We build turning cells, and each needs an arm to load and unload its lathes, which people now do with hoists. We ask for designs of a six-axis machine tending robot arm on a floor pedestal, with a two-finger gripper.

1. We will take 3,000 a year. The works cost should stay near €30,000 each, without the control cabinet.
2. Payload is 165 kg, tooling included, centred 250 mm beyond the tool face. Reach is 2,655 mm from the swivel axis to the wrist centre.
3. Machines stand on every side, so the arm must swing through a full turn.
4. The three main axes must reach 100°/s and the wrist axes 130°/s. The arm must return to a taught point within ±0.3 mm.
5. The gripper supplied with it handles round bars of 80 to 90 mm, up to 10 kg. If power or air fails, the arm must stay where it is and the bar must not drop.
6. The whole may weigh 2,100 kg. Its foot must fit in 1.15 m square and use our eight M20 floor anchors, at the corners and mid-sides of a 940 mm square.
7. Chip bins 1.4 m high stand beside the pedestal. The turning body must pass over them.
8. It works three shifts in coolant mist and chips. Grease must be changed without opening a joint.
9. Each main axis needs mechanical stops that hold an overrun at full speed and load (ISO 10218-1). The arm must be back at work within the shift.
10. The tool flange is ISO 9409-1-125-6-M10. Our cabinet gives 200 V three-phase motor supply, and 90, 24 and 5 V DC; the hall has air at 6 bar.
11. The maker is a general machine builder. Its lathes take work 650 mm long, and its milling tools reach 200 mm down into a part.

## Design

**What 165 kg does at full stretch**

The load's centre lies 215 + 250 = 465 mm from the wrist centre. With link masses estimated, the joints must hold:

- Elbow: 165 · 9.81 · (1.300 + 0.465) = 2,860 N m from the load, and about 4,140 N m with forearm, wrist and housing.
- Shoulder: about 9,600 N m with the arm leaning 76° forward.
- Roll and bend: 165 · 9.81 · 0.465 = 753 N m, plus the hand's own weight.

Reach follows from the links: 312 + 1,075 · sin 76° + √(1,280² + 225²) = 2,655 mm.

**Choices that settle the layout**

| Question | Taken | Rejected, and why |
|---|---|---|
| Who carries the arm's weight? | Spring balancer behind the shoulder | A bare drive needs 9,600 N m, twice the 4,900 N m reducer. A counterweight giving 5.9 kN m at 0.6 m weighs 1,000 kg and, even without the balancer's 120 kg, brings the total to about 2,700 kg |
| Where do the wrist motors sit? | On the elbow housing, with three concentric shafts | At the wrist, 31.5 kg moved 1.23 m forward adds 380 N m. The shoulder would hold 5,210 N m |
| How does a full turn end? | A stopper that swings 42° either way | A fixed stop takes its own width and the dog's out of the turn |
| One turret casting or three? | Table, shoulder frame and bracket, screwed together | One casting would be nearly 600 mm high, and the tools reach 200 mm |

**The balancer**

Three nested springs pull a rod on a crank of 258 mm. They give about 11 kN with the arm upright and 23 kN at full reach. The lever is 257 mm there, so 5.9 kN m comes off the shoulder. The worst pose is partway forward, where the springs help less: the shoulder then holds about 4,830 N m.

That leaves 70 N m, which decides the forearm's material. In iron with the same wall, the middle 440 mm of its tube alone would gain 15 kg, or 96 N m about the elbow and more about the shoulder. Forearm and elbow housing are therefore aluminium.

**Drives**

Available torque is motor × ratio × 0.8, or the reducer's rating if lower. Speeds are at the brief's limits.

| Axis | Holds, N m | Motor, N m | Ratio | Available, N m | Motor speed, rpm |
|---|---|---|---|---|---|
| Swivel | none, upright axis | 22 | 197 | 3,450 | 3,280 |
| Shoulder | 4,830 | 30 | 210 | 4,900 | 3,500 |
| Elbow | 4,140 | 30 | 219 | 4,900 | 3,650 |
| Roll | 753 + hand | 12 | 155 | 1,000 | 3,360 |
| Bend | 753 + hand | 12 | 143 | 1,000 | 3,100 |
| Twist | load centred | 12 | 98 | 600 | 2,130 |

The motors are wound for 4,000 rpm. The cost aim asks for few kinds, so three motor sizes drive six axes, and shoulder and elbow share one motor and one input gear. The reducers are bought cycloidal units with their own main bearings and lip seals. At the elbow, twelve M16 screws on a 195 mm circle pass 12 · 110 kN · 0.15 · 0.0975 m = 19 kN m by friction, against a peak of 9.2.

**Shafts longer than the lathe**

The wrist's shafts are 833 to 1,076 mm long, so each is two lengths, spigoted and welded. The inner one is 20 mm thick. Its longest span, 760 mm, whirls near 4,200 rpm, and it turns at about 2,200 at most.

**Stops that are spent**

At the shoulder, soft aluminium blocks of 45 mm meet milled faces 213 mm from the axis. The drive's peak and the weight left by the balancer put (12,000 + 3,700) / 0.213 = 74 kN on one, or 49 MPa, which leaves it whole. An overrun crushes it, and one M6 screw frees it. The elbow has slimmer blocks of 30 mm. At the swivel, the stopper's neck of 36 × 38 mm bends at 38.1 · 36² / 4 · 345 = 4.3 kN m.

**Materials and processes**

| Pieces | Material | Process, and what it asks |
|---|---|---|
| Base, turret castings, lower arm, balancer can and cover, wrist body, hand | ductile iron | sand cast and machined: draft, 3 mm of stock |
| Elbow housing, forearm | aluminium A356 | sand cast and machined; T6 |
| Pedestal | S235 | cut, rolled, welded; top faced after stress relief |
| Sheet covers, panel, retainer, tray | DC01 | laser cut; only the tray is bent |
| Spur gears | 42CrMo4; swivel pinion 31CrMoV9 | hobbed and nitrided, which keeps the hobbed size |
| Drive and cross shafts, cable pipe, pinion sleeve, cartridges, idler pin, piston | C45 | turned; running seats ground |
| Trunnion and eye pins, balancer rod, tool flange | 42CrMo4 | turned |
| Rod eye | C45 | drop forged |
| Springs | spring steel | coiled, shot-peened |
| Stopper; tie bars | S355 | plasma cut; stamped or laser cut |
| Crush blocks | 1050-H14 | turned |
| Bend cover, gripper extension, fingers | 6061-T6 | turned, milled; extension welded |
| Encoder caps | PC-ABS | injection moulded, 9,000 a year of each size |
| Boot | NBR | moulded |

**Cables and hoses**

The harness rises through the hollow swivel. It lies loose over 535 mm there, so half a turn twists it by 180 / 0.535 = 336° a metre. A boot that turns with the turret closes the pipe. Past shoulder and elbow the harness hangs in loops, tied twice at each end. The tool's conduit winds round the forearm.

**Gripper**

The jaws close from 100 to 68 mm. The notches' edges then hold bars of 72 to nearly 100 mm. Two jaws at 1,000 N and a friction of 0.15 carry 300 N, against 98 N for 10 kg. A holding valve locks the air in. The closing spring alone gives 2 · 400 · 0.15 = 120 N.

**Assembly and service**

1. Weld, face and anchor the pedestal. Add the base, cable pipe and swivel reducer.
2. Lower the table. Add boot, frame, bracket, shoulder reducer and lower arm.
3. Build the balancer under a press and pin it in.
4. Fit the elbow, then the forearm with its wrist built on the bench.
5. Add the wrist motors, gripper and harness; the three main motors go in with their joints. Grease, and set the zeros.

Each reducer has a port on either side, so new grease drives the old out. Each motor comes off with its pinion. Its brake goes too, so shoulder and elbow each need a strut bolted across the joint first, to hold 4,830 and 4,140 N m. That need is missed: the pose for each strut, and places on the castings that can bear its seats and threads, have to be worked out before release, and the model has none of these yet. Before a wrist motor, the tooling comes off.

**Check against the brief**

1. Cost: not costed; quotes have to be set against the €30,000. Shared motors, bought reducers, sand castings and the balancer serve it.
2. Reach: met, 2,655 mm. Payload: to be tested. The shoulder has only 70 N m to spare, and the masses behind that are estimates: weigh the parts and redo the sum before release.
3. Full turn: met, ±180°. The cables' life under that twist is to be tested.
4. Speeds: met. At 4,000 rpm the main axes reach at least 109°/s, against 100, and the wrist axes at least 150°/s, against 130. Repeatability: to be tested.
5. Bars: met. The open jaws clear a 90 mm bar by 5 mm a side, and 80 mm is well above the smallest they hold. Holding after a failure: to be tested. Every motor has a spring brake, but the gripper's spring alone has little to spare on a moving arm. It bears (120 − 98) / 10 = 2.2 m/s² of braking, so a pressure switch on the base's air inlet opens the cabinet's stop circuit below 5 bar, while the locked air still grips. A bar gripped at just 5 bar is held with 300 · 5 / 6 = 250 N. That grip bears (250 − 98) / 10 = 15 m/s², still to be checked against the arm's hardest stop. A hose torn inside the arm may leave the inlet above 5 bar. The arm then runs on, beyond what the spring alone bears, so a pressure switch at the gripper, not in the model yet, must stop it. How long the locked air grips is to be tested.
6. Mass: met, 1,840 kg estimated against 2,100. Foot: met, 1,016 mm square against 1,150, on the given anchors.
7. Bins: met. The turning body starts with the swivel reducer's case, at 1,270 + 205 = 1,475 mm, above the bins' 1,400.
8. Coolant: to be tested; joints have lip seals and O-rings. Grease: met, by the ports on either side of each reducer. Life over three shifts: not shown; it has to be worked out for reducers, bearings and springs from the cells' cycle.
9. Stops: to be tested. The shoulder's rear stop keeps the wrist off the balancer, even with the blocks crushed. The stopper should bend by about 45°, and the dog would pass it at about 56°. Drive peak plus weight puts 91 MPa on an elbow block, close to yield, so it may take a slight set. It has to grow to 32 mm, for 78 MPa, with its lugs checked for the harder crush. Return to work within the shift: to be timed.
10. Flange: met, six M10 on 125 mm, an 80 mm recess and a 10 mm pin. Supplies: met; motors take 200 V, brakes 90, the I/O box 24, encoders 5, and the gripper 6 bar.
11. Shop limits: met, by the three-part turret and two-part shafts. Shaft pieces are up to 547 mm long, and the deepest milled floor, in the lower arm, is 200 mm down.

Other trade-offs:

- The shoulder leans only 40° back. Behind −55°, a wrist motor would meet the balancer with the elbow past +125°, and an overrun ignores the controller. Blocks crushed to their screws' heads are 12 mm long. They let the shoulder go 40.5 + 5.9 = 46.4° back and the elbow to 156.5 + 9.0 = 165.5°. Measured square to the forearm from the elbow's axis, the balancer's rear edge then lies at 432 mm and the wrist's gear case ends at 397, which leaves 35 mm.
- The tool's conduit has no guide between its ends. Its clearance over ±360° of roll and twist has to be worked out, and a guide added if it snags.
- Milled edges on the castings need filing by hand.
- The 165 kg holds only for tooling centred within 250 mm. The bar gripper reaches much further out.

design.py (build123d, millimetres) builds the pieces and their assembly, and ends with product, the parts list, where each made piece names the folder of its shop programs. Its other words: bodies: what moves as one, the first standing still; joins: how the copies of a body hold; joints: a tree, each at 0 in the pose drawn; stops: copies that meet at the end of a range; loops: pins that close a linkage; couples: gears, screws, belts and cables; followers: pushed along until they touch; springs: their two ends; order: each copy with the way it comes from, and how far; show: about six seconds of the product at work; stands: false if it is held, hung or bolted down; mounted: what a wall, door or bench holds; pushed: stays until it is moved on; yearly: how many are made in a year; spec: the ratings, loads, sizes and flows of such a product; drives: what moves each axis; tools: tool points with their payload; harnesses: wires and cables with their ends, holds and runs, cut to length. Part 1 of 5:

FILE: design.py
"""Six-axis machine tending arm, 165 kg payload and 2655 mm reach, on a welded pedestal, with a two-finger gripper."""

import math
from functools import cache
from typing import NamedTuple

from build123d import *


X, Y, Z = Vector(1, 0, 0), Vector(0, 1, 0), Vector(0, 0, 1)
HERE = Location()

# ---------------------------------------------------------------- Axes
PEDESTAL_HIGH = 1270
SHOULDER_X, SHOULDER_Z = 312, 670
ARM_LONG = 1075
FOREARM_Z, FOREARM_LONG = 225, 1280
FLANGE_X = 215
HEADING, ARM_RISE, FOREARM_RISE = 29.5, 30, 5.5
SWIVEL_RANGE, SHOULDER_RANGE, ELBOW_RANGE = (-180, 180), (-40, 76), (-72, 154)  # further back, an overrun could drive the wrist into the balancer
ROLL_RANGE, BEND_RANGE, TWIST_RANGE = (-360, 360), (-125, 125), (-360, 360)

# ---------------------------------------------------------------- Shop sizes
SHEET, GASKET = 3.04, 0.5
DRAFT = 1.5
STOCK = 3  # on cast faces that are machined
LEAD_IN = 0.5
SEAL_LEAD_IN = (1, 30)  # of a bore that a seal enters: on the radius, and its angle, which is the finest chamfer mill's
PRESS, PLAY, K5 = 0.02, 0.06, 0.006  # on the diameter; K5 on the radius of a bearing's journal
SLIP, TIGHT = 0.03, 0.04  # on the diameter: a pinion on its motor's shaft; a pressed wheel, pin or bush
BACKLASH, MITRE_BACKLASH = 0.08, 0.05  # off each gear's teeth
SPLINE_MODULE, SPLINE_PLAY, SPLINE_NECK = 1, 0.04, 13  # involute splines, which slide together by hand; the hob runs out in the neck
PITCH = {3: 0.5, 4: 0.7, 5: 0.8, 6: 1, 8: 1.25, 10: 1.5, 12: 1.75, 16: 2, 20: 2.5, 24: 3}
CLEARANCE = {3: 3.4, 4: 4.5, 5: 5.5, 6: 6.6, 8: 9, 10: 11, 12: 13.5, 16: 17.5, 20: 22}
HEAD = {3: (5.5, 2.5), 4: (7, 3), 5: (8.5, 4), 6: (10, 5), 8: (13, 6), 10: (16, 8), 12: (18, 10), 16: (24, 14), 20: (30, 17)}  # ISO 4762: head, key
LOCK_NUT = {4: (7, 3.2, 5), 6: (10, 5.2, 7)}  # ISO 10511: flats, thread, height
CIRCLIPS = {15: (14.3, 1.1, 1), 38: (36, 1.85, 1.75), 40: (37.5, 1.85, 1.75), 56: (53, 2.15, 2), 60: (57, 2.15, 2)}  # DIN 471: the groove's diameter and width, thickness
CORD, GROOVE_DEEP, GROOVE_WIDE = 3, 2.4, 4  # O-rings, squeezed 20%
KEY_WIDE, KEY_HIGH, KEY_SUNK, KEY_PLAY, SHORT_KEY, LONG_KEY = 6, 4, 2.5, 0.2, 12, 22  # DIN 6885-3
KEYWAY = (KEY_WIDE, KEY_HIGH - KEY_SUNK + KEY_PLAY)  # in a hub: wide, deep


def facing(at, up, x=None):
    """A place whose z points along up."""
    return Location(Plane(origin=at, x_dir=x or (Y if abs(up.X) > 0.9 else X), z_dir=up))


def polar(r, angle):
    return r * math.cos(math.radians(angle)), r * math.sin(math.radians(angle))


def ring(count, d, at=HERE, start=None):
    """Places on a bolt circle; they straddle the x axis unless start says otherwise."""
    first = 180 / count if start is None else start
    return [at * Pos(*polar(d / 2, first + 360 * k / count)) for k in range(count)]


def spots(points, at=HERE):
    return [at * Pos(*p) for p in points]


def corners(x, y):
    return [(x, y), (-x, y), (-x, -y), (x, -y)]


def up(z):
    return Pos(0, 0, z)


def down(z):
    return Pos(0, 0, z) * Rot(180, 0, 0)


class Holes(NamedTuple):
    """Like holes; each place lies in the mouth, with z pointing out. kind: drill, tap or ream; fine: a fine pitch; passage: how far the drill goes on."""
    places: list
    d: float
    depth: float
    kind: str = "drill"
    fine: float = 0
    passage: float = 0

    def at(self, where):
        return self._replace(places=[where * p for p in self.places])

    @property
    def pitch(self):
        return self.fine or PITCH[self.d]

    @property
    def pilot(self):
        """Diameter and depth of the drill."""
        if self.kind == "tap":
            return round(self.d - self.pitch + 0.001, 1), self.passage or self.depth + 3 * self.pitch
        return (self.d - (0.2 if self.d <= 13 else 0.5), self.depth) if self.kind == "ream" else (self.d, self.depth)


def grease_ports(places, passage=0, depth=12):
    """For collar plugs, M12 x 1.5. Each reducer has a port on either side of it, so that new grease drives the old through and out."""
    return Holes(places, 12, depth, "tap", 1.5, passage)


def flush_ports(places, passage):
    """For taper plugs DIN 906, M10 x 1"""
    return Holes(places, 10, 11, "tap", 1, passage)


def nipple_port(at, passage=0):
    """For a grease nipple DIN 71412, M10 x 1."""
    return Holes([at], 10, 9, "tap", 1, passage)


class Cut(NamedTuple):
    """Milled away above each place, to the height high: a circle (inner: what is hollow already) or a rectangle. fit: a seat's lead-in, on the radius and its angle."""
    places: list
    size: float | tuple
    high: float
    inner: float = 0
    fit: tuple = ()
    corner: float = 10

    def at(self, where):
        return self._replace(places=[where * p for p in self.places])


def seat(mouth, d, depth, inner=0, lead_in=(LEAD_IN, 45)):
    return Cut([mouth * up(-depth)], d, depth, inner, lead_in)


def seal_seat(mouth, d, depth, inner=0):
    return seat(mouth, d, depth, inner, SEAL_LEAD_IN)


def ring_groove(d, z):
    """An O-ring's groove in a spigot: radius and ends."""
    return d / 2 - GROOVE_DEEP, z - GROOVE_WIDE / 2, z + GROOVE_WIDE / 2


def clip_groove(d, z, side):
    """A circlip's groove beside the face that it keeps at z: radius and ends."""
    return CIRCLIPS[d][0] / 2, *sorted((z, z + side * CIRCLIPS[d][1]))


class Screws(NamedTuple):
    """Like cap screws; each place lies under a head. grip: what they pass before their thread; sunk: the counterbore's depth."""
    places: list
    m: int
    length: int
    grip: float
    sunk: float = 0

    def at(self, where):
        return self._replace(places=[where * p for p in self.places])

    @property
    def clear(self):
        return Holes([p * up(self.sunk) for p in self.places], CLEARANCE[self.m], self.sunk + self.grip + 1)

    @property
    def seats(self):
        return Cut(self.places, math.ceil(HEAD[self.m][0] * 1.1), self.sunk)

    @property
    def tapped(self):
        return Holes([p * up(-self.grip) for p in self.places], self.m, math.ceil(self.length - self.grip + 1.6 * PITCH[self.m]), "tap")


def cover_screws(places):
    """M6 screws through one sheet that lies on these places."""
    return Screws([p * up(SHEET) for p in places], 6, 12, SHEET)


def bolts(points):
    """M4 screws through a unit's foot and a sheet, for lock nuts."""
    return Screws(spots(points, up(4)), 4, 14, 4 + SHEET)


class Gear(NamedTuple):
    module: float
    teeth: int
    start: float
    end: float

    @property
    def tip(self):
        return self.module * (self.teeth + 2) / 2

    @property
    def root(self):
        return self.module * (self.teeth - 2.5) / 2


class Motor(NamedTuple):
    """z = 0 on the flange, the body toward +z, the sockets toward +x. socket: the power socket's thread."""
    side: float
    diagonal: float
    long: float
    pilot: float
    shaft: float
    shaft_long: float
    keyway: tuple
    end_thread: int
    socket: int
    screws: Screws


class Reducer(NamedTuple):
    """z = 0 on the carrier's mounting face. carrier: diameter, length, bore; body and flange: diameter, from, to; o_ring: z of its groove;
    face_ring: bore and cord of the O-ring in the carrier's face."""
    carrier: tuple
    body: tuple
    flange: tuple
    o_ring: float
    face_ring: tuple
    ratio: float
    carrier_screws: Screws
    case_screws: Screws


# ---------------------------------------------------------------- The links' frames: x forward, y to the left
BASE = up(PEDESTAL_HIGH)
TURRET = BASE * Rot(0, 0, HEADING)
ARM = TURRET * Pos(SHOULDER_X, 0, SHOULDER_Z) * Rot(0, -ARM_RISE, 0)
ELBOW = ARM * Pos(ARM_LONG, 0, 0) * Rot(0, ARM_RISE - FOREARM_RISE, 0)
WRIST = ELBOW * Pos(FOREARM_LONG, 0, FOREARM_Z)
HAND = WRIST * Rot(0, 90 + FOREARM_RISE, 0)


def on_shoulder(y, way=Y):
    return facing((SHOULDER_X, y, SHOULDER_Z), way)


def on_roll(x, way=X):
    return facing((x, 0, FOREARM_Z), way)


def along_x(x, way=X):
    return facing((x, 0, 0), way)


def along_y(y, way=Y, x=0, z=0):
    return facing((x, y, z), way)


# ---------------------------------------------------------------- Motors and encoders
LARGE_MOTOR = Motor(174, 174, 215, 114.3, 32, 58, (10, 3.3), 12, 40, Screws(ring(4, 200, up(15)), 12, 30, 15))
LONG_MOTOR = LARGE_MOTOR._replace(long=270)
SMALL_MOTOR = Motor(130, 124, 180, 110, 22, 40, (6, 2.8), 8, 23, Screws(ring(4, 145, up(12)), 8, 25, 12))
MOTOR_PILOT_LONG, MOTOR_COLLAR, MOTOR_WALL, MOTOR_BEARING_WIDE = 9, 12, 7, 16
PINION_SCREW = Screws([up(140)], 12, 100, 140 - LARGE_MOTOR.shaft_long)  # draws a large motor's pinion onto its collar
WASHER_SEAT, END_WASHER, END_SCREW = 42, (9, 30, 5), (8, 20, 17.92)  # do that for a small motor: ISO 10642 thread, length and head
MITRE_WASHER, MITRE_SCREW = (4.5, 24, 2.5), (4, 8, 8.96)  # keep a small mitre gear, or the twist wheel, on its shaft
MITRE_THREAD = Holes([HERE], MITRE_SCREW[0], MITRE_SCREW[1], "tap")
STUB_WASHER, STUB_SCREW = (6.6, 42, 4), (6, 16, 13.44)  # keep the large mitre gear on the bend reducer
END_GAP = 0.3  # such a shaft ends so far inside its gear, so that the washer clamps
CAP_WALL, CAP_RIM, CAP_HIGH, CAP_BOSS_D, CAP_HOOD, CAP_INSET = 2.5, 14, 44, 88, (38, 30), 2
CAP_RIB = (2, 5)  # thick, high
CAP_HOOD_BLEND, CAP_DECK_BLEND, CAP_DECK_EDGE = 2, 1.5, 4.5  # radii of the inside corners between walls; the deck is flat up to so far from the rim
CAP_GATE_STEP = (7, 2.5, 0.3)  # wide, high, deep: it keeps the gate's vestige above the gasket
CAP_GASKET, CAP_GASKET_INSETS, CAP_REBATE = 3, (0.7, 5.7), 2  # closed-cell foam in a rebate of the motor's rear face, squeezed by a third
BOARD_X, BOARD_WIDE, BOARD_THICK, BOARD_LIFT = (-36, 34), 50, 1.6, 5
BOARD_HOLES, BOARD_HOLE_D = [(-22, 19), (-22, -19), (24, 19), (24, -19)], 3.2
BOARD_SCREWS = Screws(spots(BOARD_HOLES, up(BOARD_LIFT + BOARD_THICK)), 3, 8, BOARD_THICK)
SOCKET_Z, SOCKET_D, SOCKET_PROUD, SOCKET_FLATS = 15.5, 14, 8, 19  # M12, IEC 61076-2-101
SOCKET_THREAD, SOCKET_BACK, SOCKET_NUT, SOCKET_PLAY = 16, 10, 3, 0.3
SOCKET_PAD = (24, 28, 4)  # the flat in the cap's wall that the socket and its nut clamp: wide, high, thick; two cheeks hold the nut
MAGNET, MAGNET_TOP, ROTOR_END = (8, 2.5), 2.5, -3.5  # from the motor's rear face; the angle sensor lies 1.3 above the magnet
HOLDER_HIGH, HOLDER_SEAT = MAGNET_TOP - ROTOR_END, Holes([HERE], 8, 10, "ream")
# Brass keeps the field out of the shaft. The holder slips in and is bonded with retaining compound, so no force passes the motor's bearings
MAGNET_HOLDER = [(0, -8), ((HOLDER_SEAT.d - SLIP) / 2, -8), ((HOLDER_SEAT.d - SLIP) / 2, 0), (6, 0), (6, HOLDER_HIGH), (0, HOLDER_HIGH)]
MAGNET_POCKET = Cut([up(HOLDER_HIGH - MAGNET[1])], MAGNET[0] + 0.1, MAGNET[1])


def power_mouth(motor):
    return facing((motor.socket / 2 + 15.5, 0, motor.socket / 2 + 6.5), X)


def cap_screws(motor):
    return Screws(ring(4, motor.diagonal - 23, up(CAP_RIM)), 4, 20, CAP_RIM)


# ---------------------------------------------------------------- Reducers
SWIVEL = Reducer((380, 98, 138), (440, 35, 110), (500, 35, 102), 106, (355, 3), 37, Screws(ring(16, 320, up(78)), 16, 100, 78, 20),
                 Screws([p for p in ring(16, 470, up(208)) if p.position.Y > -220], 12, 130, 106, 14))
SHOULDER = Reducer((290, 135, 66), (328, 12, 130), (370, 30, 60), 68, (145, 3), 210, Screws(ring(12, 230, down(-30)), 16, 55, 30), Screws(ring(16, 350, down(30)), 12, 45, 30))
KNUCKLE = Reducer((245, 120, 66), (284, 12, 115), (325, 30, 60), 68, (145, 3), 219, Screws(ring(12, 195, down(-30)), 16, 55, 30), Screws(ring(16, 305, down(30)), 12, 55, 30))
ROLL = Reducer((150, 50, 76), (164, 10, 55), (204, 10, 48), 51.5, (138, 3), 50, Screws(ring(12, 122, up(39)), 10, 60, 39, 11),
               Screws([p for start in (-23, 0, 23) for p in ring(4, 182, up(63), start)], 8, 30, 15, 10))
BEND = Reducer((136, 58, 50), (166, 5, 60), (210, 35, 60), 27, (122, 2), 50, Screws(ring(16, 110, up(49.5)), 8, 60, 49.5, 8.5), Screws(ring(12, 188, up(51)), 8, 30, 16, 9))
TWIST = Reducer((130, 44, 36), (150, 4, 47), (210, 12, 40), 43.5, (), 59, Screws(ring(6, 103, down(-9), 15), 10, 25, 9, 11), Screws(ring(8, 188, down(22)), 8, 30, 18, 10))
SWIVEL_AT, SHOULDER_AT, KNUCKLE_AT = up(170), on_shoulder(105, -Y), along_y(200, -Y)
ROLL_X = 1012
ROLL_AT, BEND_AT, TWIST_AT = on_roll(ROLL_X), along_y(-60, -Y), along_x(195, -X)
BEND_PILOT_D = 80
BEARINGS = {"6004": (20, 42, 12), "6202": (15, 35, 11), "6811": (55, 72, 9), "6830": (150, 190, 20), "6908": (40, 62, 12), "6912": (60, 85, 13)}
BUSH, BUSH_GROOVE = (40, 50, 40), (4, 1)  # the bore is made E6, and has this size once pressed in; the grease groove's width and depth
PIPE_SEAL, SHAFT_SEAL, BEND_SEAL, ROD_WIPER = (95, 120, 12), (60, 80, 8), (55, 72, 7), (40, 50, 7)
SMALL_NEEDLES, LARGE_NEEDLES, PINION_NEEDLES = (20, 26, 16), (40, 47, 16), (65, 78, 25)  # HK 2016, HK 4016, NK 65/25
# Shims and thrust washers come in steps of 0.05 and are picked at assembly: they set each mitre gear's mesh, and 0.2 of end float on the twist shaft.
THRUST_WASHER, REAR_THRUST_WASHER, WASHER_ROOM = (20.2, 41, 1.5), (25.2, 36, 1.5), 1.6  # the front one laps the bend shaft's mitre gear, and keeps it on
SHIM = 0.5
SMALL_SHIM, LARGE_SHIM = (18.1, 25, SHIM), (35.1, 45, SHIM)  # DIN 988
# module, teeth, face width, bore, hub diameter, the hub's front and back from the apex
LARGE_MITRE, SMALL_MITRE = (3, 24, 10, 35, 44, 33.4, 57.5), (2.5, 20, 9, 18, 32, 17, 31.5)
# Their seats are t6 and s6 in H7 bores. At its loosest the large one holds 90 N m of the bend's 61 at peak, and its key alone would bear that at 125 MPa.
LARGE_SEAT, SMALL_SEAT = LARGE_MITRE[3] + 0.06, SMALL_MITRE[3] + 0.03

# ---------------------------------------------------------------- Tie bars for the harness
TIE_WIDE, TIE_FOOT, TIE_TONGUE = 24, 56, 60
TIE_THICK, LONG_TIE_THICK = 4.76, 6.35  # each bears a hand's 200 N at its tip
TIE_LOW, TIE_SLOPE, TIE_SLOPE_LONG = 28, 35, 130
TIE_SCREWS, LONG_TIE_SCREWS = (Screws(spots([(-46, 0), (-24, 0)], up(thick)), 6, 14, thick) for thick in (TIE_THICK, LONG_TIE_THICK))
TIE_PAD = Cut([Pos(-30, 0)], (76, 44), STOCK + 2)
TIE_NOTCH, TIE_NOTCHES = (10, 3, 1.5), (14, 38)  # each cable tie lies in a pair of notches: their width, depth and corner, and how far from the tip
ELBOW_TIE_LONG, ELBOW_TIE_WIDE, ELBOW_NOTCHES = 235, 40, (*TIE_NOTCHES, 145)
TIE_TIPS = {"Tie bar": Pos(TIE_TONGUE, 0, TIE_LOW), "Sloped tie bar": Rot(0, -TIE_SLOPE, 0) * Pos(TIE_SLOPE_LONG, 0), "Elbow tie bar": Pos(ELBOW_TIE_LONG, 0)}

# ---------------------------------------------------------------- Pedestal
FOOT_SIDE, FOOT_THICK, TOP_SIDE, TOP_THICK, PLATE_HOLE_D = 1016, 31.75, 762, 35, 300  # the top is faced to this after welding
PLATE_CHAMFER = 1  # on the cut edges of both plates, above and below
COLUMN_D, COLUMN_WALL = 635, 12.7
COLUMN_HIGH = PEDESTAL_HIGH - FOOT_THICK - TOP_THICK
GUSSET, GUSSET_THICK = [(0, 0), (240, 0), (240, 22), (22, 375), (0, 375)], 19.05
ANCHOR_AT, ANCHOR_HIGH = 470, 105
ANCHOR_HOLES = Holes(spots([(x * ANCHOR_AT, y * ANCHOR_AT) for x in (-1, 0, 1) for y in (-1, 0, 1) if x or y], up(FOOT_THICK)), 22, FOOT_THICK + 1)

# ---------------------------------------------------------------- Base: its front is +y
BASE_PARTING = 6
BASE_SLAB, BASE_SIDE, BASE_TUNNEL = (610, 670, 46), (320, 170, 176), (320, 166)  # wide, long, high; half sizes and height; wide, high
BASE_DRUM = [(0, BASE_PARTING), (250, BASE_PARTING), (245, 198, 6), (232, 198, 3), (230, 168, 4), (200, 168, 3), (198, 181), (187, 181), (186, 173), (0, 173)]
BASE_ROOM = [(0, -30), (233, -30), (231, 150, 14), (196, 150, 8), (184, 132, 6), (44, 132), (44, 215), (0, 215)]
BASE_PADS, BASE_PAD = corners(235, 240), 130
BASE_SCREWS = Screws(spots(corners(265, 205) + corners(205, 265), up(42)), 20, 70, 42, 6)
PANEL_Y, BOX_DEEP = -437, 108
PANEL = facing((0, PANEL_Y, 0), -Y)  # its x and y are the base's x and z
PANEL_OUTLINE = [(-273, BASE_PARTING), (273, BASE_PARTING), (268, 208, 14), (90, 208, 8), (84, 166, 8), (-84, 166, 8), (-90, 208, 8), (-268, 208, 14)]
BOX_ROOM = [(-252, 22, 10), (252, 22, 10), (250, 190, 10), (106, 190, 10), (102, 148, 10), (-102, 148, 10), (-106, 190, 10), (-250, 190, 10)]
FUNNEL, FUNNEL_ROOM = [(-268, -338), (268, -338), (140, -234), (-140, -234)], [(-248, -400), (248, -400), (248, -342), (132, -248), (-132, -248), (-248, -342)]
EARTH_AT, EARTH_BOSS_D = PANEL * Pos(-215, 168, 17 - BOX_DEEP), 22  # a bare face
EARTH_SCREW = Screws([EARTH_AT * up(0.8)], 6, 10, 0.8)
EARTH_BAR_AT, EARTH_BAR, EARTH_PITCH = PANEL * Pos(-236, 106) * down(0), (12, 14), 10  # inside the panel, on a strip that is masked from the paint
EARTH_WAYS = spots([(0, EARTH_PITCH * k, EARTH_BAR[1]) for k in range(-4, 5)])
EARTH_BAR_SCREWS = Screws(spots([(0, -56), (0, 56)], down(-SHEET)), 6, 16, SHEET + 4)
FLOOR_EARTH_SCREW = Screws([facing((272.3, -405, 36), Vector(40, 0, 1).normalized())], 8, 10, 0)  # for the cell's earth lead
PANEL_SCREWS = cover_screws(spots([(s * x, z) for s in (-1, 1) for x, z in ((262, 30), (258, 185), (60, 157))], PANEL))
POWER_INLET, SIGNAL_INLET, BATTERY_AT = (-200, 108), (-134, 80), (0, 84)
INLET_WIDE, POWER_INLET_HIGH, SIGNAL_INLET_HIGH, INLET_BACK = 44, 120, 93, 18  # shell sizes 24B and 16B
AIR_INLETS, AIR_INLET_D, SPARE_SOCKETS, SPARE_SOCKET_D = [(151, 168), (217, 168)], 16, [(149, 64), (206, 64)], 28
SPARE_FLANGE, SPARE_SCREWS = (46, 72, 5), bolts([(0, -30), (0, 30)])
AIR_TEE_LONG = 40  # carries the pressure switch, between the air inlet and its elbow
BATTERY_CASE, BATTERY_FLANGE, LID_THICK, CELL = (80, 80, 66), (106, 98, 8), 3, (34.2, 61.5)  # the largest IEC R20
BATTERY_SCREWS = Screws(spots(corners(47, 38), down(-SHEET)), 4, 10, SHEET)
LID_SCREWS = Screws(spots([(-47, 0), (47, 0)], up(BATTERY_FLANGE[2] + LID_THICK)), 4, 10, LID_THICK)
SIDE_FACES = [facing((s * BASE_SIDE[0], 0, 94), X * s, Y * s) for s in (1, -1)]
SIDE_COVER, SIDE_WINDOW = (310, 146, 8), (250, 76)
SIDE_SCREWS = cover_screws(spots(corners(142, 60)))
STOP_POST, STOP_PLINTH = (0, -323, 100, 118, 266), (0, -310, 190, 146, 180)  # x, y, wide, deep, top
# The table's dog throws the stopper from heel to heel between the post's two cheeks, so the swivel ends 1 degree past its range either way.
# An overrun bends its neck, and it is then renewed
STOPPER_AT, STOPPER_LEAN, STOPPER_HUB, STOPPER_HEEL, STOPPER_THICK, STOPPER_PLAY = along_y(-310, -Y, 0, 212), 42, 35, 70, 38.1, 0.7
STOPPER_KEEL, STOPPER_GAP = -STOPPER_HUB / math.cos(math.radians(STOPPER_LEAN)), STOPPER_THICK + 2 * STOPPER_PLAY
STOPPER_SIDE = [(0, STOPPER_KEEL, 38), (STOPPER_HEEL, STOPPER_KEEL + STOPPER_HEEL * math.tan(math.radians(STOPPER_LEAN)), 4), (18, 44, 8), (18, 68, 8), (30, 81, 3), (0, 108, 6)]
STOPPER_BORE, STOPPER_PIN_AT = seat(up(STOPPER_THICK), BUSH[0] + 0.1, STOPPER_THICK + 1), STOPPER_AT * up(68)
PIN_SCREWS = Screws(ring(3, 60, up(4), 0), 6, 16, 4, 7)
DRAIN_Z = 157  # the swivel's grease leaves under its reducer, by a channel and a drilling in a rib
BASE_OUTLET, DRAIN_CHANNEL = flush_ports([along_y(246, Y, 0, DRAIN_Z)], 102), Cut([Pos(0, 104, DRAIN_Z)], (16, 88), SWIVEL_AT.position.Z - DRAIN_Z, corner=7)
BASE_TIE = facing((0, -160, 132), -Z, -Y)
PIPE = [(42, -38), (47.47, -38), (47.47, 0), (64, 0), (64, 8), (47.5, 8), (47.5, 187), (45, 194), (42, 194)]  # its taper leads the seal on
PIPE_LINER = [(38, -20), (42, -20), (42, 0), (47, 0), (47, 9), (38, 9, 8)]  # rounds each mouth for the harness
PIPE_SCREWS, PIPE_O_RING_Z = Screws(ring(4, 116, up(8)), 6, 20, 8), -10
BASE_CUTS = [Cut(spots(BASE_PADS), (BASE_PAD + 16, BASE_PAD + 16), STOCK).at(down(0)), Cut([up(178)], 398, STOCK, 366), seat(up(178), SWIVEL.carrier[0] + PLAY, 8, 80),
             DRAIN_CHANNEL, Cut([Pos(STOPPER_AT.position) * Pos(0, -STOPPER_GAP / 2, -STOPPER_HUB)], (156, STOPPER_GAP), 90), Cut([STOPPER_PIN_AT], 82, 5), seat(STOPPER_PIN_AT, BUSH[0], 100),
             seal_seat(SWIVEL_AT, 95, 40, 84), BASE_SCREWS.seats, Cut([PANEL * Pos(0, 106)], (566, 224), STOCK), Cut(SIDE_FACES, (360, 196), 8), Cut([EARTH_AT], EARTH_BOSS_D + 6, STOCK)]
BASE_HOLES = [BASE_SCREWS.clear, SWIVEL.carrier_screws.at(SWIVEL_AT).tapped, PIPE_SCREWS.at(SWIVEL_AT).tapped, PANEL_SCREWS.tapped, EARTH_SCREW.tapped,
              *[SIDE_SCREWS.at(face).tapped for face in SIDE_FACES], TIE_SCREWS.at(BASE_TIE).tapped, BASE_OUTLET, FLOOR_EARTH_SCREW.tapped, PIN_SCREWS.at(STOPPER_PIN_AT).tapped]
BASE_CLAMP_HOLES = Holes(spots([(-120, 300), (120, 300), (-281, -314), (281, -314)], up(BASE_SLAB[2])), 9, 50)  # hold it on the router

# ---------------------------------------------------------------- Turret: table, frame and bracket are three castings
TABLE_Z, DECK_UNDER, DECK_Z, PAD_Z = 272, 360, 392, 510
WALL_Y = (-80, -54)
CENTRE_GEAR, SWIVEL_PINION = Gear(3, 101, 0, 26), Gear(3, 19, 202, 229)
SWIVEL_MOTOR_Y = -CENTRE_GEAR.module * (CENTRE_GEAR.teeth + SWIVEL_PINION.teeth) / 2
SWIVEL_MOTOR_AT = facing((0, SWIVEL_MOTOR_Y, PAD_Z), Z, -X)
TABLE_DISC = [(0, TABLE_Z - STOCK), (306, TABLE_Z - STOCK), (305, 312, 5), (272, 313, 10), (250, 336, 20), (250, DECK_UNDER + 5), (0, DECK_UNDER + 5)]
TABLE_ROOM = [(0, 240), (216, 240), (216, 356), (206, 366), (119, 366), (112, 359), (110, 315), (91, 315), (91, 335), (56, 335), (56, 351), (46, 351), (46, 360),
              (51.5, 360), (49.5, 440), (0, 440)]
# A boot on a collar of the deck closes the pipe and its seal, and turns with the turret. Its cuff grips the harness 620 up, so the cables twist over 535
COLLAR_D, COLLAR_Z, COLLAR_HIGH = 116, DECK_Z + 2, 16
BOOT_D, BOOT_WALL, BOOT_SQUEEZE, CUFF_BORE, CUFF_Z, CUFF_LONG, CLAMP_LIFT = 96, 3, 0.4, 32, 620, 20, 26
CUFF_Y = WALL_Y[1] + CLAMP_LIFT
# z, y of the middle, bore
BOOT_ROWS = [(COLLAR_Z, 0, COLLAR_D - BOOT_SQUEEZE), (COLLAR_Z + COLLAR_HIGH + 1, 0, COLLAR_D - BOOT_SQUEEZE), *[(z, 0, BOOT_D - 2 * BOOT_WALL) for z in (428, 490)], (560, -21, 48),
             *[(CUFF_Z + s * CUFF_LONG / 2, CUFF_Y, CUFF_BORE) for s in (-1, 1)]]
HOSE_BAND, HOSE_CLAMPS = (9, 0.7), {"Large": (BOOT_ROWS[0][2] + 2 * BOOT_WALL, up(COLLAR_Z + COLLAR_HIGH / 2)), "Small": (CUFF_BORE + 2 * BOOT_WALL, Pos(0, CUFF_Y, CUFF_Z) * Rot(0, 0, -90))}
HARNESS_CLAMPS = [facing((x, WALL_Y[1], z), Y, Vector(ahead).normalized()) for x, z, ahead in ((0, 650, (0, 0, 1)), (-150, 620, (1, 0, -2)))]  # inside the frame's wall
CLAMP_BORE, CLAMP_WIDE, CLAMP_SCREWS = 32.5, 24, Screws(spots([(0, -27), (0, 27)], up(6)), 6, 16, 6)
TABLE_GROOVE = [(254, 240), (294, 240), (291, 286), (285, 292), (263, 292), (257, 286)]  # lightens the rim, which is fed through its roof
PINION_BOSS = [(0, 315), (54, 315, 4), (57, 346, 20), (76, 380), (0, 380)]  # flares into the deck, which feeds it
DECK = [(-215, -256, 12), (222, -256, 12), (246, -156, 20), (378, -156, 15), (378, 152, 20), (214, 152, 30), (120, 300, 60), (120, 420, 20), (-304, 420, 12), (-304, -92, 12), (-240, -92, 15)]
TABLE_RIBS, TABLE_RIB = (-117, -62, 75, 110, 150), [(240, 308), (292, 308), (262, DECK_UNDER - 12), (262, DECK_UNDER + 4), (240, DECK_UNDER + 4)]
DECK_GUSSETS, DECK_GUSSET = (-20, 20), [(240, 308), (294, 308), (340, DECK_UNDER + 4), (240, DECK_UNDER + 4)]
TABLE_DOG, TABLE_DOG_WIDE = [(298, 274), (380, 274), (380, 283, 3), (335, 292, 20), (304, 310), (298, 310)], 50
MOTOR_COLUMN = [(0, 370), (74, 370), (74, 396), (64, 397, 8), (64, 490, 12), (84, 491), (84, 500), (0, 500)]
MOTOR_PAD, MOTOR_PAD_THICK, COLUMN_BORE = 192, 21, 70
CENTRE_GEAR_Z, TABLE_BEARING_Z, PINION_BEARING_Z, PIPE_SEAL_Z = 282, 318, 331, 342
CENTRE_GEAR_BLANK = [(52, 0), (CENTRE_GEAR.tip, 0), (CENTRE_GEAR.tip, 26), (79, 26), (79, 36), (75 + 2 * K5, 36), (75 + 2 * K5, 56), (67.5, 56), (67.5, 16), (52, 16)]
CENTRE_GEAR_SCREWS = Screws(ring(8, 120, up(16)), 8, 30, 16)
# The swivel pinion's teeth pass through its needle bearing, so it lifts out with its motor.
SWIVEL_PINION_BLANK = [(16, 12), (25, 12), (25, 150), (32.5, 150), (32.5, 180), (SWIVEL_PINION.tip, 180), (SWIVEL_PINION.tip, 229), (0, 229), (0, 66), (16, 66)]
INPUT_GEAR = Gear(2, 18, 112, 140)
INPUT_GEAR_BLANK = [(16, 12), (25, 12), (25, 80), (INPUT_GEAR.tip, 85), (INPUT_GEAR.tip, 140), (0, 140), (0, 66), (16, 66)]
SWIVEL_NECK, INPUT_NECK = (24.5, 180, SWIVEL_PINION.start), (15.2, 92, INPUT_GEAR.start)  # radius and ends; the hob runs out in the neck
FOOT_HIGH = 22
FRAME_SCREWS = Screws(spots([(150, -130), (225, -130), (290, -130), (350, -130), (298, 124), (350, 124), (-268, 8), (-205, 8), (-148, 8)], up(DECK_Z + FOOT_HIGH)), 16, 45, FOOT_HIGH)
SCREW_BOSS = [(0, -74), (12, -74), (17, -69), (19, -40), (0, -40)]  # keeps a frame screw's hole out of the grease room
BRACKET_SCREWS = Screws(spots([(-226, 345), (-166, 345), (-226, 295), (-166, 295)], up(DECK_Z + FOOT_HIGH)), 16, 45, FOOT_HIGH)
FRAME_DOWELS, BRACKET_DOWELS, DOWEL = spots([(258, -130), (-176, 30)], up(DECK_Z)), spots([(-262, 290), (-160, 392)], up(DECK_Z)), (10, 24)  # the trunnion bores are cut from these
# The second dowel of each pair is a diamond pin: its head, ground to g6, bears on two lands only, which lie across the line to the first
DIAMOND_D, DIAMOND_LAND, DIAMOND_NECK = 9.99, 2.5, (6, 1.5)
TRUNNION_X, TRUNNION_Z, BALANCER_Y = -325, 685, 165
EAR_INNER, EAR_OUTER, EAR_BOSS_D = 193, 249, 116  # from the balancer's middle
EAR = [(-300, DECK_Z - STOCK), (-300, 565, 30), (-402, 680, 62), (-305, 821, 10)]
FRAME_WALL = [*EAR, (-42, 819, 80), (64, 858, 60), (300, 858), (440, 560), (396, 440, 30), (374, DECK_Z - STOCK), (98, DECK_Z - STOCK), (98, 528, 25), (-126, 528, 25), (-126, DECK_Z - STOCK)]
BRACKET_WALL = [*EAR[:3], (-330, 775, 50), (-235, 720, 50), (-140, 430, 20), (-140, DECK_Z - STOCK)]
BRACKET_RIB = [(150, DECK_Z - STOCK), (150, 440, 8), (270, 455, 60), (385, 560), (385, DECK_Z - STOCK)]  # y, z
FRAME_FACE_Y, SHOULDER_MOTOR_Y = 91, -70
FRAME_DOME = [(0, -58), (160, -58, 8), (165, -100, 4), (188, -100, 8), (200, -66, 40), (250, 30, 90), (254, FRAME_FACE_Y), (0, FRAME_FACE_Y)]
FRAME_ROOM = [(0, -110), (53, -110), (53, -40), (186, -40, 10), (216, 14, 6), (161, 14), (161, 48), (185, 48), (185, 120), (0, 120)]
FRAME_GROOVE = [(204, 36, 8), (230, 36, 8), (238, 120), (201, 120)]  # lightens the rim
FRAME_FEET = [(98, 374, -152, 88), (268, 373.5, -150, 148), (-300, -126, -60, 46)]  # x from, to, y from, to
FRAME_HORN = [(228, 400), (400, 400), (448, 441, 30), (572, 492, 18), (500, 570), (340, 480), (228, 445)]
FRAME_POCKET = [(66, 826, 14), (172, 836, 10), (124, 762, 12), (78, 782, 14)]
FRAME_PAD, FRAME_PAD_Y = [(-300, 766, 6), (-216, 766, 6), (-216, 812, 6), (-300, 812, 6)], -83
FRAME_BOSS, FRAME_PLUG_AT, FRAME_PLUG_D, FRAME_OVAL_AT = [(168, 400), (290, 400), (268, 500, 10), (160, 500, 10)], (216, 455), 60, (336, 436)
FRAME_COVER = [(-300, 441, 4), (-150, 441, 4), (-150, 812, 4), (-180, 812, 4), (-300, 566, 4)]
FRAME_COVER_AT = along_y(BALANCER_Y - EAR_OUTER, -Y)
FRAME_COVER_SCREWS = cover_screws(spots([(-166, 790), (-266, 574), (-176, 468), (-170, 528)], FRAME_COVER_AT))
SHOULDER_MOTOR_AT = facing((SHOULDER_X, SHOULDER_MOTOR_Y, SHOULDER_Z), -Y, -Z)
# The shoulder's stops are two blocks of soft aluminium, back to back on a lug of the frame. Radial faces of the arm meet them squarely, half a degree past the range.
# The drive's peak leaves them whole. An overrun at speed crushes one, which is then renewed
CRUSH_D, CRUSH_LONG, STOP_R, STOP_Y, STOP_GAP = 45, 34, 213, 120, 0.5
CRUSH_SCREW = Screws([up(6)], 6, 16, 6, CRUSH_LONG - 6)
STOP_LUG, STOP_LUG_Y = [(371, 488, 2), (379, 438, 2), (440, 446, 30), (490, 490, 2), (441, 529, 2), (410, 505, 60)], (95, 145)
STOP_BRIDGE = [(SHOULDER_X + x, SHOULDER_Z + z) for x, z in ((0, 0), polar(300, -82), polar(300, -38))]  # the rim is solid under the lug
STOP_FACES = [Rot(0, -angle, 0) * facing((STOP_R, STOP_Y, 0), side) for angle, side in ((148.5, -Z), (-52, Z))]  # on the arm, backward and forward; z points into it
CRUSH_SEATS = [Pos(SHOULDER_X, 0, SHOULDER_Z) * Rot(0, end + math.copysign(STOP_GAP, end) - 90, 0) * face * up(-CRUSH_LONG) for end, face in zip(SHOULDER_RANGE, STOP_FACES)]


def stop_flats(faces, side, long, between=STOP_LUG_Y):
    """The side of a cutter that comes from this side mills these faces, between two y."""
    floor, wide = between[side.Y < 0], 24
    normals = [(at * up(1)).position - at.position for at in faces]
    return Cut([facing(at.position + out * wide / 2 + Y * (floor - at.position.Y), side, out) for at, out in zip(faces, normals)], (wide, long), between[1] - between[0])


TRUNNIONS = [along_y(BALANCER_Y + s * EAR_OUTER, Y * s, TRUNNION_X, TRUNNION_Z) for s in (-1, 1)]
PIN_R = (BUSH[0] - PLAY) / 2
TRUNNION_PIN = [(0, -94), (PIN_R, -94), (PIN_R, 0), (50, 0), (50, 11), (0, 11)]


def pin_greaseways(z):
    """From a nipple in a pin's flange to the groove of its bush, at z."""
    return [nipple_port(up(TRUNNION_PIN[-1][1]), 14 - z), Holes([along_y(PIN_R, Y, 0, z)], 4, PIN_R)]


TRUNNION_GREASEWAYS, EYE_GREASEWAYS = pin_greaseways(-77), pin_greaseways(-48)
DECK_TIE, SLOPED_TIE = facing((0, 225, DECK_Z), Z, Y), facing((30, 385, DECK_Z), Z)
BRANCH_TIE, PAD_TIE = facing((70, 130, DECK_Z), Z, -Y), facing((MOTOR_PAD / 2, -160, PAD_Z - MOTOR_PAD_THICK / 2), X, -Y)
KEEPER = (6.4, 18, 1.6)  # two ISO 7093 washers lap under the pinion's bearing
KEEPERS = ring(2, 92, Pos(0, SWIVEL_MOTOR_Y) * down(PINION_BEARING_Z), 0)
KEEPER_SCREWS = Screws([at * up(KEEPER[2]) for at in KEEPERS], 6, 10, KEEPER[2])
LUG_RELIEF = Cut([Pos(210, 166, DECK_Z - 8)], (88, 116), 8 + STOCK)  # the arm's crank clears the deck until the rear stop has held it
TABLE_CUTS = [Cut([down(TABLE_Z)], 630, STOCK, 424), seal_seat(down(TABLE_Z), SWIVEL.body[0] + PLAY, 9, 424), Cut([down(TABLE_BEARING_Z)], 228, STOCK, 174),
              seat(down(TABLE_BEARING_Z), BEARINGS["6830"][1] + SLIP, 20, 176, SEAL_LEAD_IN), Cut([down(PIPE_SEAL_Z)], 178, 8, 100), seal_seat(down(PIPE_SEAL_Z), 120, 12, 84), Cut([down(362)], 100, 8, 84),
              seat(Pos(0, SWIVEL_MOTOR_Y) * down(TABLE_Z), PINION_NEEDLES[1] - PRESS, PINION_BEARING_Z + PINION_NEEDLES[2] - TABLE_Z, 60), Cut([Pos(112, -30, DECK_Z)], (30, 270), STOCK),
              Cut([Pos(250, -2, DECK_Z)], (280, 322), STOCK), LUG_RELIEF, Cut([Pos(-216, 166, DECK_Z)], (196, 530), STOCK), *[TIE_PAD.at(tie) for tie in (DECK_TIE, SLOPED_TIE, BRANCH_TIE)],
              Cut([up(COLLAR_Z)], COLLAR_D + 28, COLLAR_HIGH, COLLAR_D), Cut([SWIVEL_MOTOR_AT], (210, 210), STOCK), seal_seat(SWIVEL_MOTOR_AT, LARGE_MOTOR.pilot + PLAY, 10, 60), SWIVEL.case_screws.at(SWIVEL_AT).seats._replace(high=17), Cut(KEEPERS, KEEPER[1] + 4, 17)]
TABLE_INLET, TABLE_VENT = grease_ports([facing((18, -256, 376), -Y)], 38), flush_ports([Pos(-80, 130, DECK_Z + 2)], 30)
TABLE_HOLES = [SWIVEL.case_screws.at(SWIVEL_AT).clear, *[screws.tapped._replace(depth=37) for screws in (FRAME_SCREWS, BRACKET_SCREWS)], Holes(FRAME_DOWELS + BRACKET_DOWELS, DOWEL[0], 12, "ream"),
               LARGE_MOTOR.screws.at(SWIVEL_MOTOR_AT).tapped._replace(depth=MOTOR_PAD_THICK + 5),
               *[TIE_SCREWS.at(tie).tapped for tie in (DECK_TIE, SLOPED_TIE, BRANCH_TIE, PAD_TIE)], TABLE_INLET, TABLE_VENT, KEEPER_SCREWS.tapped,
               Holes([facing((x, -256, 376), -Y) for x in (-138, -113, -88, 150, 175, 200)] + [facing((-304, 115, 378), -X)], 8, 12, "tap"), Holes([facing((80, -256, 380), -Y)], 12, 12, "tap"),
               Holes([Rot(0, 0, 3.75 * k - 94) * facing((306, 0, 289), X) for k in range(6)], 6, 4)]
TABLE_CLAMP_HOLES = Holes(spots([(-80, 340), (80, 335)], up(DECK_Z + STOCK)), 9, 40)
FRAME_CUTS = [Cut([Pos(236, -2) * down(DECK_Z)], (300, 322), 6), Cut([Pos(-213, -10) * down(DECK_Z)], (196, 166), 6), stop_flats(CRUSH_SEATS, Y, 96),
              *[Cut([along_y(y, side, x, DECK_Z + FOOT_HIGH + 11)], (long, 22), deep) for x, y, side, long, deep in ((321, 106, Y, 132, 43), (-213, -10, Y, 200, 57), (236, -114, -Y, 300, 39))],
              Cut([on_shoulder(45)], 378, 49, 339.9), Cut([on_shoulder(45)], 356, STOCK, 316), seal_seat(on_shoulder(45), SHOULDER.body[0] + PLAY, 33, 312),
              Cut([TRUNNIONS[0] * down(EAR_INNER - EAR_OUTER)], 136, STOCK), Cut([SHOULDER_MOTOR_AT], (206, 206), STOCK), seal_seat(SHOULDER_MOTOR_AT, LARGE_MOTOR.pilot + PLAY, 10, 96),
              Cut([FRAME_COVER_AT * Pos(-268, 628)], (260, 400), STOCK), seat(TRUNNIONS[0], BUSH[0], 60)]
FRAME_PORT = flush_ports([on_shoulder(FRAME_DOME[0][1], -Y) * Pos(128, 0)], 20)
FRAME_HOLES = [FRAME_SCREWS.clear, Holes([p * down(0) for p in FRAME_DOWELS], DOWEL[0], 13, "ream"), SHOULDER.case_screws.at(SHOULDER_AT).tapped, LARGE_MOTOR.screws.at(SHOULDER_MOTOR_AT).tapped,
               PIN_SCREWS.at(TRUNNIONS[0]).tapped, FRAME_COVER_SCREWS.tapped, *[CRUSH_SCREW.at(at).tapped for at in CRUSH_SEATS], *[CLAMP_SCREWS.at(at).tapped for at in HARNESS_CLAMPS],
               Holes([along_y(FRAME_PAD_Y, -Y, x, 796) for x in (-286, -236)], 10, 14, "tap"), FRAME_PORT]
FRAME_CLAMP_POCKETS = [(-225, 475), (-270, 510), (-205, 620), (-182, 720)]  # behind the cover
FRAME_CLAMP_HOLES = Holes(spots([(-46, 802), (-20, 570), *FRAME_CLAMP_POCKETS], along_y(WALL_Y[0], -Y)), 9, 30)
BRACKET_CUTS = [Cut([Pos(-220, 342) * down(DECK_Z)], (186, 164), 6), Cut([along_y(362, -Y, -189, DECK_Z + FOOT_HIGH + 11)], (122, 22), 89),
                Cut([TRUNNIONS[1]], 136, STOCK), seat(TRUNNIONS[1], BUSH[0], 60), Cut([TRUNNIONS[1] * down(EAR_INNER - EAR_OUTER)], 136, STOCK)]
BRACKET_HOLES = [BRACKET_SCREWS.clear, Holes([p * down(0) for p in BRACKET_DOWELS], DOWEL[0], 13, "ream"), PIN_SCREWS.at(TRUNNIONS[1]).tapped, Holes([along_y(BRACKET_RIB[0][0], -Y, -286, 426)], 8, 12, "tap")]
BRACKET_CLAMP_HOLES = Holes([along_y(2 * BALANCER_Y - WALL_Y[0], Y, x, z) for x, z in ((-240, 590), (-205, 470))], 9, 36)

# ---------------------------------------------------------------- Lower arm
ARM_PARTING, ARM_BACK, ARM_COVER_D = 240, 335, 332
# x, z from and to, y from and to
ARM_ROWS = [(40, -150, 140, 150, 326), (170, -170, 117, 146, 330), (300, -172, 103, 146, 330), (430, -168, 108, 148, 330), (560, -164, 113, 150, 330),
            (690, -160, 118, 150, 330), (820, -157, 139, 150, 330), (950, -152, 182, 150, 328), (1080, -140, 200, 152, 322)]
# the same, and the radius of the lower corners
ARM_ROOM_ROWS = [(60, -116, 106, 166, 310, 46), (190, -156, 100, 157, 318, 46), (320, -158, 90, 157, 319, 46), (450, -154, 96, 159, 319, 44), (580, -150, 101, 161, 319, 36),
                 (710, -146, 107, 164, 319, 30), (840, -143, 128, 165, 318, 26), (930, -139, 130, 166, 315, 26), (1020, -120, 100, 168, 306, 26)]
ARM_HUB = [(0, 109), (60, 109), (64, 102), (140, 102), (141, 94), (174, 94), (180, ARM_PARTING), (176, ARM_BACK + STOCK, 8), (0, ARM_BACK + STOCK)]
ARM_HEAD = [(0, 204), (60, 204), (64, 197), (118, 197), (119, 189), (150, 189), (152, 197), (212, 197, 6), (214, ARM_PARTING), (211, 310, 40), (174, 328), (172, ARM_BACK + STOCK), (0, ARM_BACK + STOCK)]
ARM_RELIEF = [(0, 120), (226, 120), (218, 206, 6), (0, 206)]  # room for the elbow's drum
ARM_NOTCH_FACES = [(210, -1), (158.5, 1)]  # from the elbow's axis, under and over the arm: the radial face of each notch meets one of the elbow's stops

ARM_NOTCHES = [[polar(200, angle), polar(380, angle), (-354, side * 230), (-90, side * 230)] for angle, side in ARM_NOTCH_FACES]
ARM_NOTCH_Y, ARM_WALL = (140, 191), 12
# The core follows the relief and the notches, so that no lump is left behind them; the walls that take the stops are thicker
ARM_RELIEF_BACK, ARM_BUFFER_WALL = [(0, 120), (240, 120), (231, 220, 18), (140, 220), (124, 240), (0, 240)], 20
ARM_SCALLOP, ARM_SCALLOP_AT = [(0, 130), (190, 130), (140, 158, 60), (0, 158)], along_y(0, Y, 350, 170) * Rot(0, 0, -90)
ARM_FLOORS = (135, 230)
ARM_CUPS = ([(0, 138), (128, 138), (140, 122, 6), (163, 122, 8), (167, ARM_PARTING), (164, 312, 10), (140, 313), (140, 380), (0, 380)],
            [(0, 233), (111, 233), (128, 213, 8), (200, 213, 10), (199, 304, 32), (166, 312), (140, 313), (140, 380), (0, 380)])
ARM_ENDS = [HERE, Pos(ARM_LONG, 0, 0)]
CRANK_R, CRANK_ANGLE, LUG_R, LUG_THICK, LUG_GAP = 258, 93, 44, 28, 46
CRANK = polar(CRANK_R, CRANK_ANGLE)
LUG = [(-92, 120), (92, 120), (CRANK[0] + 38, CRANK[1] + LUG_R, 42), (CRANK[0] - 38, CRANK[1] + LUG_R, 42)]
EYE_PIN_AT = along_y(BALANCER_Y + LUG_GAP / 2 + LUG_THICK - STOCK, Y, *CRANK)
EYE_PIN = [(0, -98), (PIN_R, -98), (PIN_R, 0), (39, 0), (39, 11), (0, 11)]
STOP_BLOCK_Y = 97
STOP_BLOCK = [(140, -100), polar(168, -53.7), (*polar(242, -53.3), 6), (190, -188, 20), (240, -216, 8), (288, -166, 8), (270, -100, 8)]
STOP_POCKET, STOP_POCKET_Y = [(166, -119, 12), (170, -168, 12), (197, -166, 20), (236, -188, 12), (267, -159, 12), (256, -119, 12)], (117, 220)  # cores the block out behind its nose
STOP_HEEL = [polar(168, 100), (*polar(236, 108), 4), (*polar(236, 149.5), 2), polar(168, 150)]  # beside the crank's inner lug
ARM_PADS = [(788, -34, -8), (314, -114, 26)]  # x, z, slant: for optional stops
ARM_PAD, ARM_PAD_Y = (54, 96), 143
ARM_TIES = [facing((x, ARM_BACK, -20), Y, X * way) for x, way in ((330, -1), (540, 1), (750, 1))]
ARM_TIE_THREADS = TIE_SCREWS.tapped._replace(passage=20)  # drilled through into the dry hollow
ARM_COVER_SCREWS = cover_screws(ring(6, 310))
ARM_CUTS = [Cut([along_y(97, -Y)], 366, STOCK, 270), seat(along_y(97, -Y), SHOULDER.carrier[0] + PLAY, 8, 110), Cut([along_y(192, -Y, ARM_LONG)], 316, STOCK, 226),
            seat(along_y(192, -Y, ARM_LONG), KNUCKLE.carrier[0] + PLAY, 8, 110), Cut([end * along_y(ARM_BACK) for end in ARM_ENDS], 366, STOCK, 270),
            Cut([along_y(ARM_FLOORS[0])], 260, STOCK, 200), Cut([along_y(ARM_FLOORS[1], Y, ARM_LONG)], 226, STOCK, 164), *[TIE_PAD.at(tie)._replace(size=(92, 60)) for tie in ARM_TIES],
            Cut([EYE_PIN_AT], 82, STOCK), seat(EYE_PIN_AT, BUSH[0], 101), stop_flats([at * down(0) for at in STOP_FACES], -Y, 68)]
ARM_HOLES = [SHOULDER.carrier_screws.at(along_y(105, -Y)).clear, KNUCKLE.carrier_screws.at(ARM_ENDS[1] * KNUCKLE_AT).clear, PIN_SCREWS.at(EYE_PIN_AT).tapped,
             *[ARM_COVER_SCREWS.at(end * along_y(ARM_BACK)).tapped for end in ARM_ENDS], *[ARM_TIE_THREADS.at(tie) for tie in ARM_TIES],
             Holes([along_y(ARM_PAD_Y, -Y, x, z) * Rot(0, 0, -slant) * Pos(0, s * 29) for x, z, slant in ARM_PADS for s in (-1, 1)], 12, 10, "tap"),
             Holes([along_y(y, -Y, x, z - 36 * k) for x, y, z in ((367, 147, -52), (824, 150, 16)) for k in range(3)], 5, 4)]
ARM_PORTS = grease_ports([end * along_y(floor + STOCK) for end, floor in zip(ARM_ENDS, ARM_FLOORS)], 32)

# ---------------------------------------------------------------- Balancer: z runs from the trunnions to the eye
CRANK_X, CRANK_Z = (a + b for a, b in zip(polar(CRANK_R, CRANK_ANGLE + ARM_RISE), (SHOULDER_X - TRUNNION_X, SHOULDER_Z - TRUNNION_Z)))
EYE_Z = math.hypot(CRANK_X, CRANK_Z)
BALANCER = TURRET * facing((TRUNNION_X, BALANCER_Y, TRUNNION_Z), Vector(CRANK_X, 0, CRANK_Z).normalized(), Y)
CAN_FRONT = 297
CAN = [(0, -222), (144, -216, 32), (152, 246, 20), (160, 260, 6), (160, CAN_FRONT + STOCK), (0, CAN_FRONT + STOCK)]
CAN_ROOM = [(0, -206), (133, -202, 22), (138, 232), (133, 252), (133, 360), (0, 360)]  # the wall thickens toward the flange, where it is fed
CAN_BOSS = [(0, 120), (72, 120), (60, 160, 30), (52, EAR_INNER + 2), (0, EAR_INNER + 4)]
CAN_SEATS = [along_x(s * (EAR_INNER - 1), X * s) for s in (-1, 1)]
CAN_SCREWS = Screws(ring(12, 291, up(CAN_FRONT + 22)), 10, 40, 22)
CAN_CUTS = [Cut([up(CAN_FRONT)], 332, STOCK, 256), seat(up(CAN_FRONT), 272, 8, 256), *[c for at in CAN_SEATS for c in (Cut([at], 126, 5), seat(at, BUSH[1], BUSH[2]))]]
CAN_HOLES = [CAN_SCREWS.tapped, Holes(spots([(-75, 0), (75, 0)], down(-219)), 8, 6, "tap")]
CAN_COVER = [(25, 212), (40, 212), (44, 291), (135.95, 291), (135.95, CAN_FRONT), (160, CAN_FRONT), (160, 315), (156, 319), (66, 319), (50, 303), (25, 303)]
WIPER_Z = CAN_COVER[-1][1] - ROD_WIPER[2]
ROD_NIPPLE_AT, ROD_GREASE_ROOM = Pos(37, 0, CAN_COVER[-1][1]), [(0, 249), (36, 249, 2), (36, 259, 2), (0, 259)]  # cored, between the rod's bushes
ROD_GREASEWAYS = [nipple_port(ROD_NIPPLE_AT), Holes([ROD_NIPPLE_AT * Pos(1, 0) * Rot(0, 9, 0)], 5, 47)]
ROD_THREAD, ROD_LONG, ROD_END, PISTON_THICK, PISTON_R, PISTON_BOSS = 24, 465, 33, 14, 130, 20
EYE_R, EYE_NECK, EYE_WIDE = 40, 72, 42
ROD_CHROME = 0.015  # the rod is drawn as ground, before its chrome
ROD_R = PIN_R - ROD_CHROME
ROD = [(0, -ROD_END), (12, -ROD_END), (12, 0), (ROD_R, 0), (ROD_R, ROD_LONG), (12, ROD_LONG), (12, ROD_LONG + ROD_END), (0, ROD_LONG + ROD_END)]
ROD_CHAMFER, ROD_RELIEF = 1.5, (10, 6)  # the relief's radius and width
PISTON_Z = EYE_Z - EYE_NECK - ROD_LONG - PISTON_BOSS
PISTON = [(0, -PISTON_THICK), (PISTON_R - 8, -PISTON_THICK), (PISTON_R, -6), (PISTON_R, 0), (65, 0), (65, PISTON_BOSS), (0, PISTON_BOSS)]
PISTON_THREAD, EYE_THREAD = Holes([up(PISTON_BOSS)], ROD_THREAD, PISTON_BOSS + PISTON_THICK + 6, "tap"), Holes([down(-EYE_NECK)], ROD_THREAD, ROD_END + 5, "tap")
# A spanner of 32 holds the rod and a face spanner turns the piston; a set screw locks each of the rod's threads
ROD_FLATS, PISTON_PIN_HOLES = Cut([facing((s * 16, 0, 18), X * s, Z) for s in (1, -1)], (24, 56), 4, corner=7), Holes(ring(2, 90, down(-PISTON_THICK)), 10, 12)
SET_SCREW, SET_SCREW_SUNK = (8, 8), 36
PISTON_LOCK, EYE_LOCK = (facing((ROD_THREAD / 2 + SET_SCREW[1], 0, z), X) for z in (7, 20 - EYE_NECK))
PISTON_LOCK_HOLES = [Holes([facing((PISTON[4][0], 0, PISTON_LOCK.position.Z), X)], CLEARANCE[SET_SCREW[0]], SET_SCREW_SUNK),
                     Holes([facing((PISTON[4][0] - SET_SCREW_SUNK, 0, PISTON_LOCK.position.Z), X)], SET_SCREW[0], 21, "tap")]
EYE_LOCK_HOLE = Holes([facing((EYE_WIDE / 2, 0, EYE_LOCK.position.Z), X)], SET_SCREW[0], 13, "tap")
EYE_CUTS = [Cut([along_x(s * EYE_WIDE / 2, X * s) * Pos(0, -14 * s) for s in (1, -1)], (94, 122), 1), Cut([down(-EYE_NECK)], (64, 60), STOCK), seat(along_x(EYE_WIDE / 2), BUSH[1], EYE_WIDE + 2)]
EYE = [(-24, -EYE_NECK - STOCK), (24, -EYE_NECK - STOCK), (EYE_R, -20, 40), (EYE_R, EYE_R, EYE_R - 1), (-EYE_R, EYE_R, EYE_R - 1), (-EYE_R, -20, 40)]
OUTER_SPRING, MIDDLE_SPRING, INNER_SPRING, SPRING_FREE = (22, 258, 7), (18, 206, 8.95), (14, 162, 11.25), 675  # wire, outside, active coils
SPRING_FITTED = CAN_COVER[2][1] - PISTON_Z

# ---------------------------------------------------------------- Elbow housing and the wrist's gears
ELBOW_PARTING, DRUM_FACE_Y = 76, 186
CASE_REAR, CASE_FRONT, CASE_HALF = 168, 281, 142
ELBOW_DRUM = [(0, 35), (166, 35, 10), (205, 58, 14), (207, ELBOW_PARTING), (203, DRUM_FACE_Y + STOCK), (0, DRUM_FACE_Y + STOCK)]
DRUM_ROOM = [(0, -60), (53, -60), (53, 24), (76, 26), (80, 52), (160, 52, 8), (188, 72, 8), (188, 100, 8), (139, 100), (139, 143), (163, 143), (163, 220), (0, 220)]
GEAR_CASE = [(-CASE_HALF, -104, 24), (ELBOW_PARTING, -110), (CASE_HALF, -108, 24), (CASE_HALF, 397, 24), (ELBOW_PARTING, 399), (-CASE_HALF, 393, 24)]  # y, z
GEAR_CASE_SHOULDER, MOTOR_PLATE = 96, 20  # radius of the top corners ahead of the motor plate
MOTOR_FACE, WRIST_MOTOR_PAD = CASE_REAR - 10, [(-CASE_HALF, 118), (-2, 118, 8), (-2, 256, 8), (CASE_HALF, 256), *GEAR_CASE[3:]]
GEAR_ROOM = [(-126, 118, 30), (126, 118, 30), (126, 378, 78), (-126, 378, 78)]
LOWER_ROOM = [(-128, -90, 14), (128, -90, 14), (128, 90, 14), (-128, 90, 14)]
GEAR_ROOM_X, LOWER_ROOM_X = (182, 245), (157, 261)
ELBOW_WEB = [(20, -204), (262, -108, 10), (262, 120), (130, 150), (20, 150)]
ELBOW_MOTOR_AT = facing((0, 0, 0), -Y, -Z)
ELBOW_MOTOR_SCREWS = LONG_MOTOR.screws._replace(length=45)  # longer than in iron, as their threads are aluminium
PORT_PAD = [(-146, -74, 14), (-60, -74, 14), (-60, 97, 14), (-146, 97, 14)]  # widens the motor's pad for the grease plug
PAD_RIB, PAD_RIB_ANGLE, PAD_RIB_SLOPE = [(120, -9), (204, -9), (204, 9), (120, 9)], 218, [(0, 6), (140, 6), (204, 60), (204, ELBOW_PARTING), (0, ELBOW_PARTING)]
# The elbow's stops are two slimmer crush blocks, on lugs of the housing. The arm's notches meet them squarely; an overrun crushes one, which is then renewed
ELBOW_CRUSH_D, ELBOW_CRUSH_LONG, ELBOW_STOP_R, ELBOW_STOP_Y, ELBOW_STOP_GAP = 30, 50, 240, 168, 2.5  # the last in degrees past the range
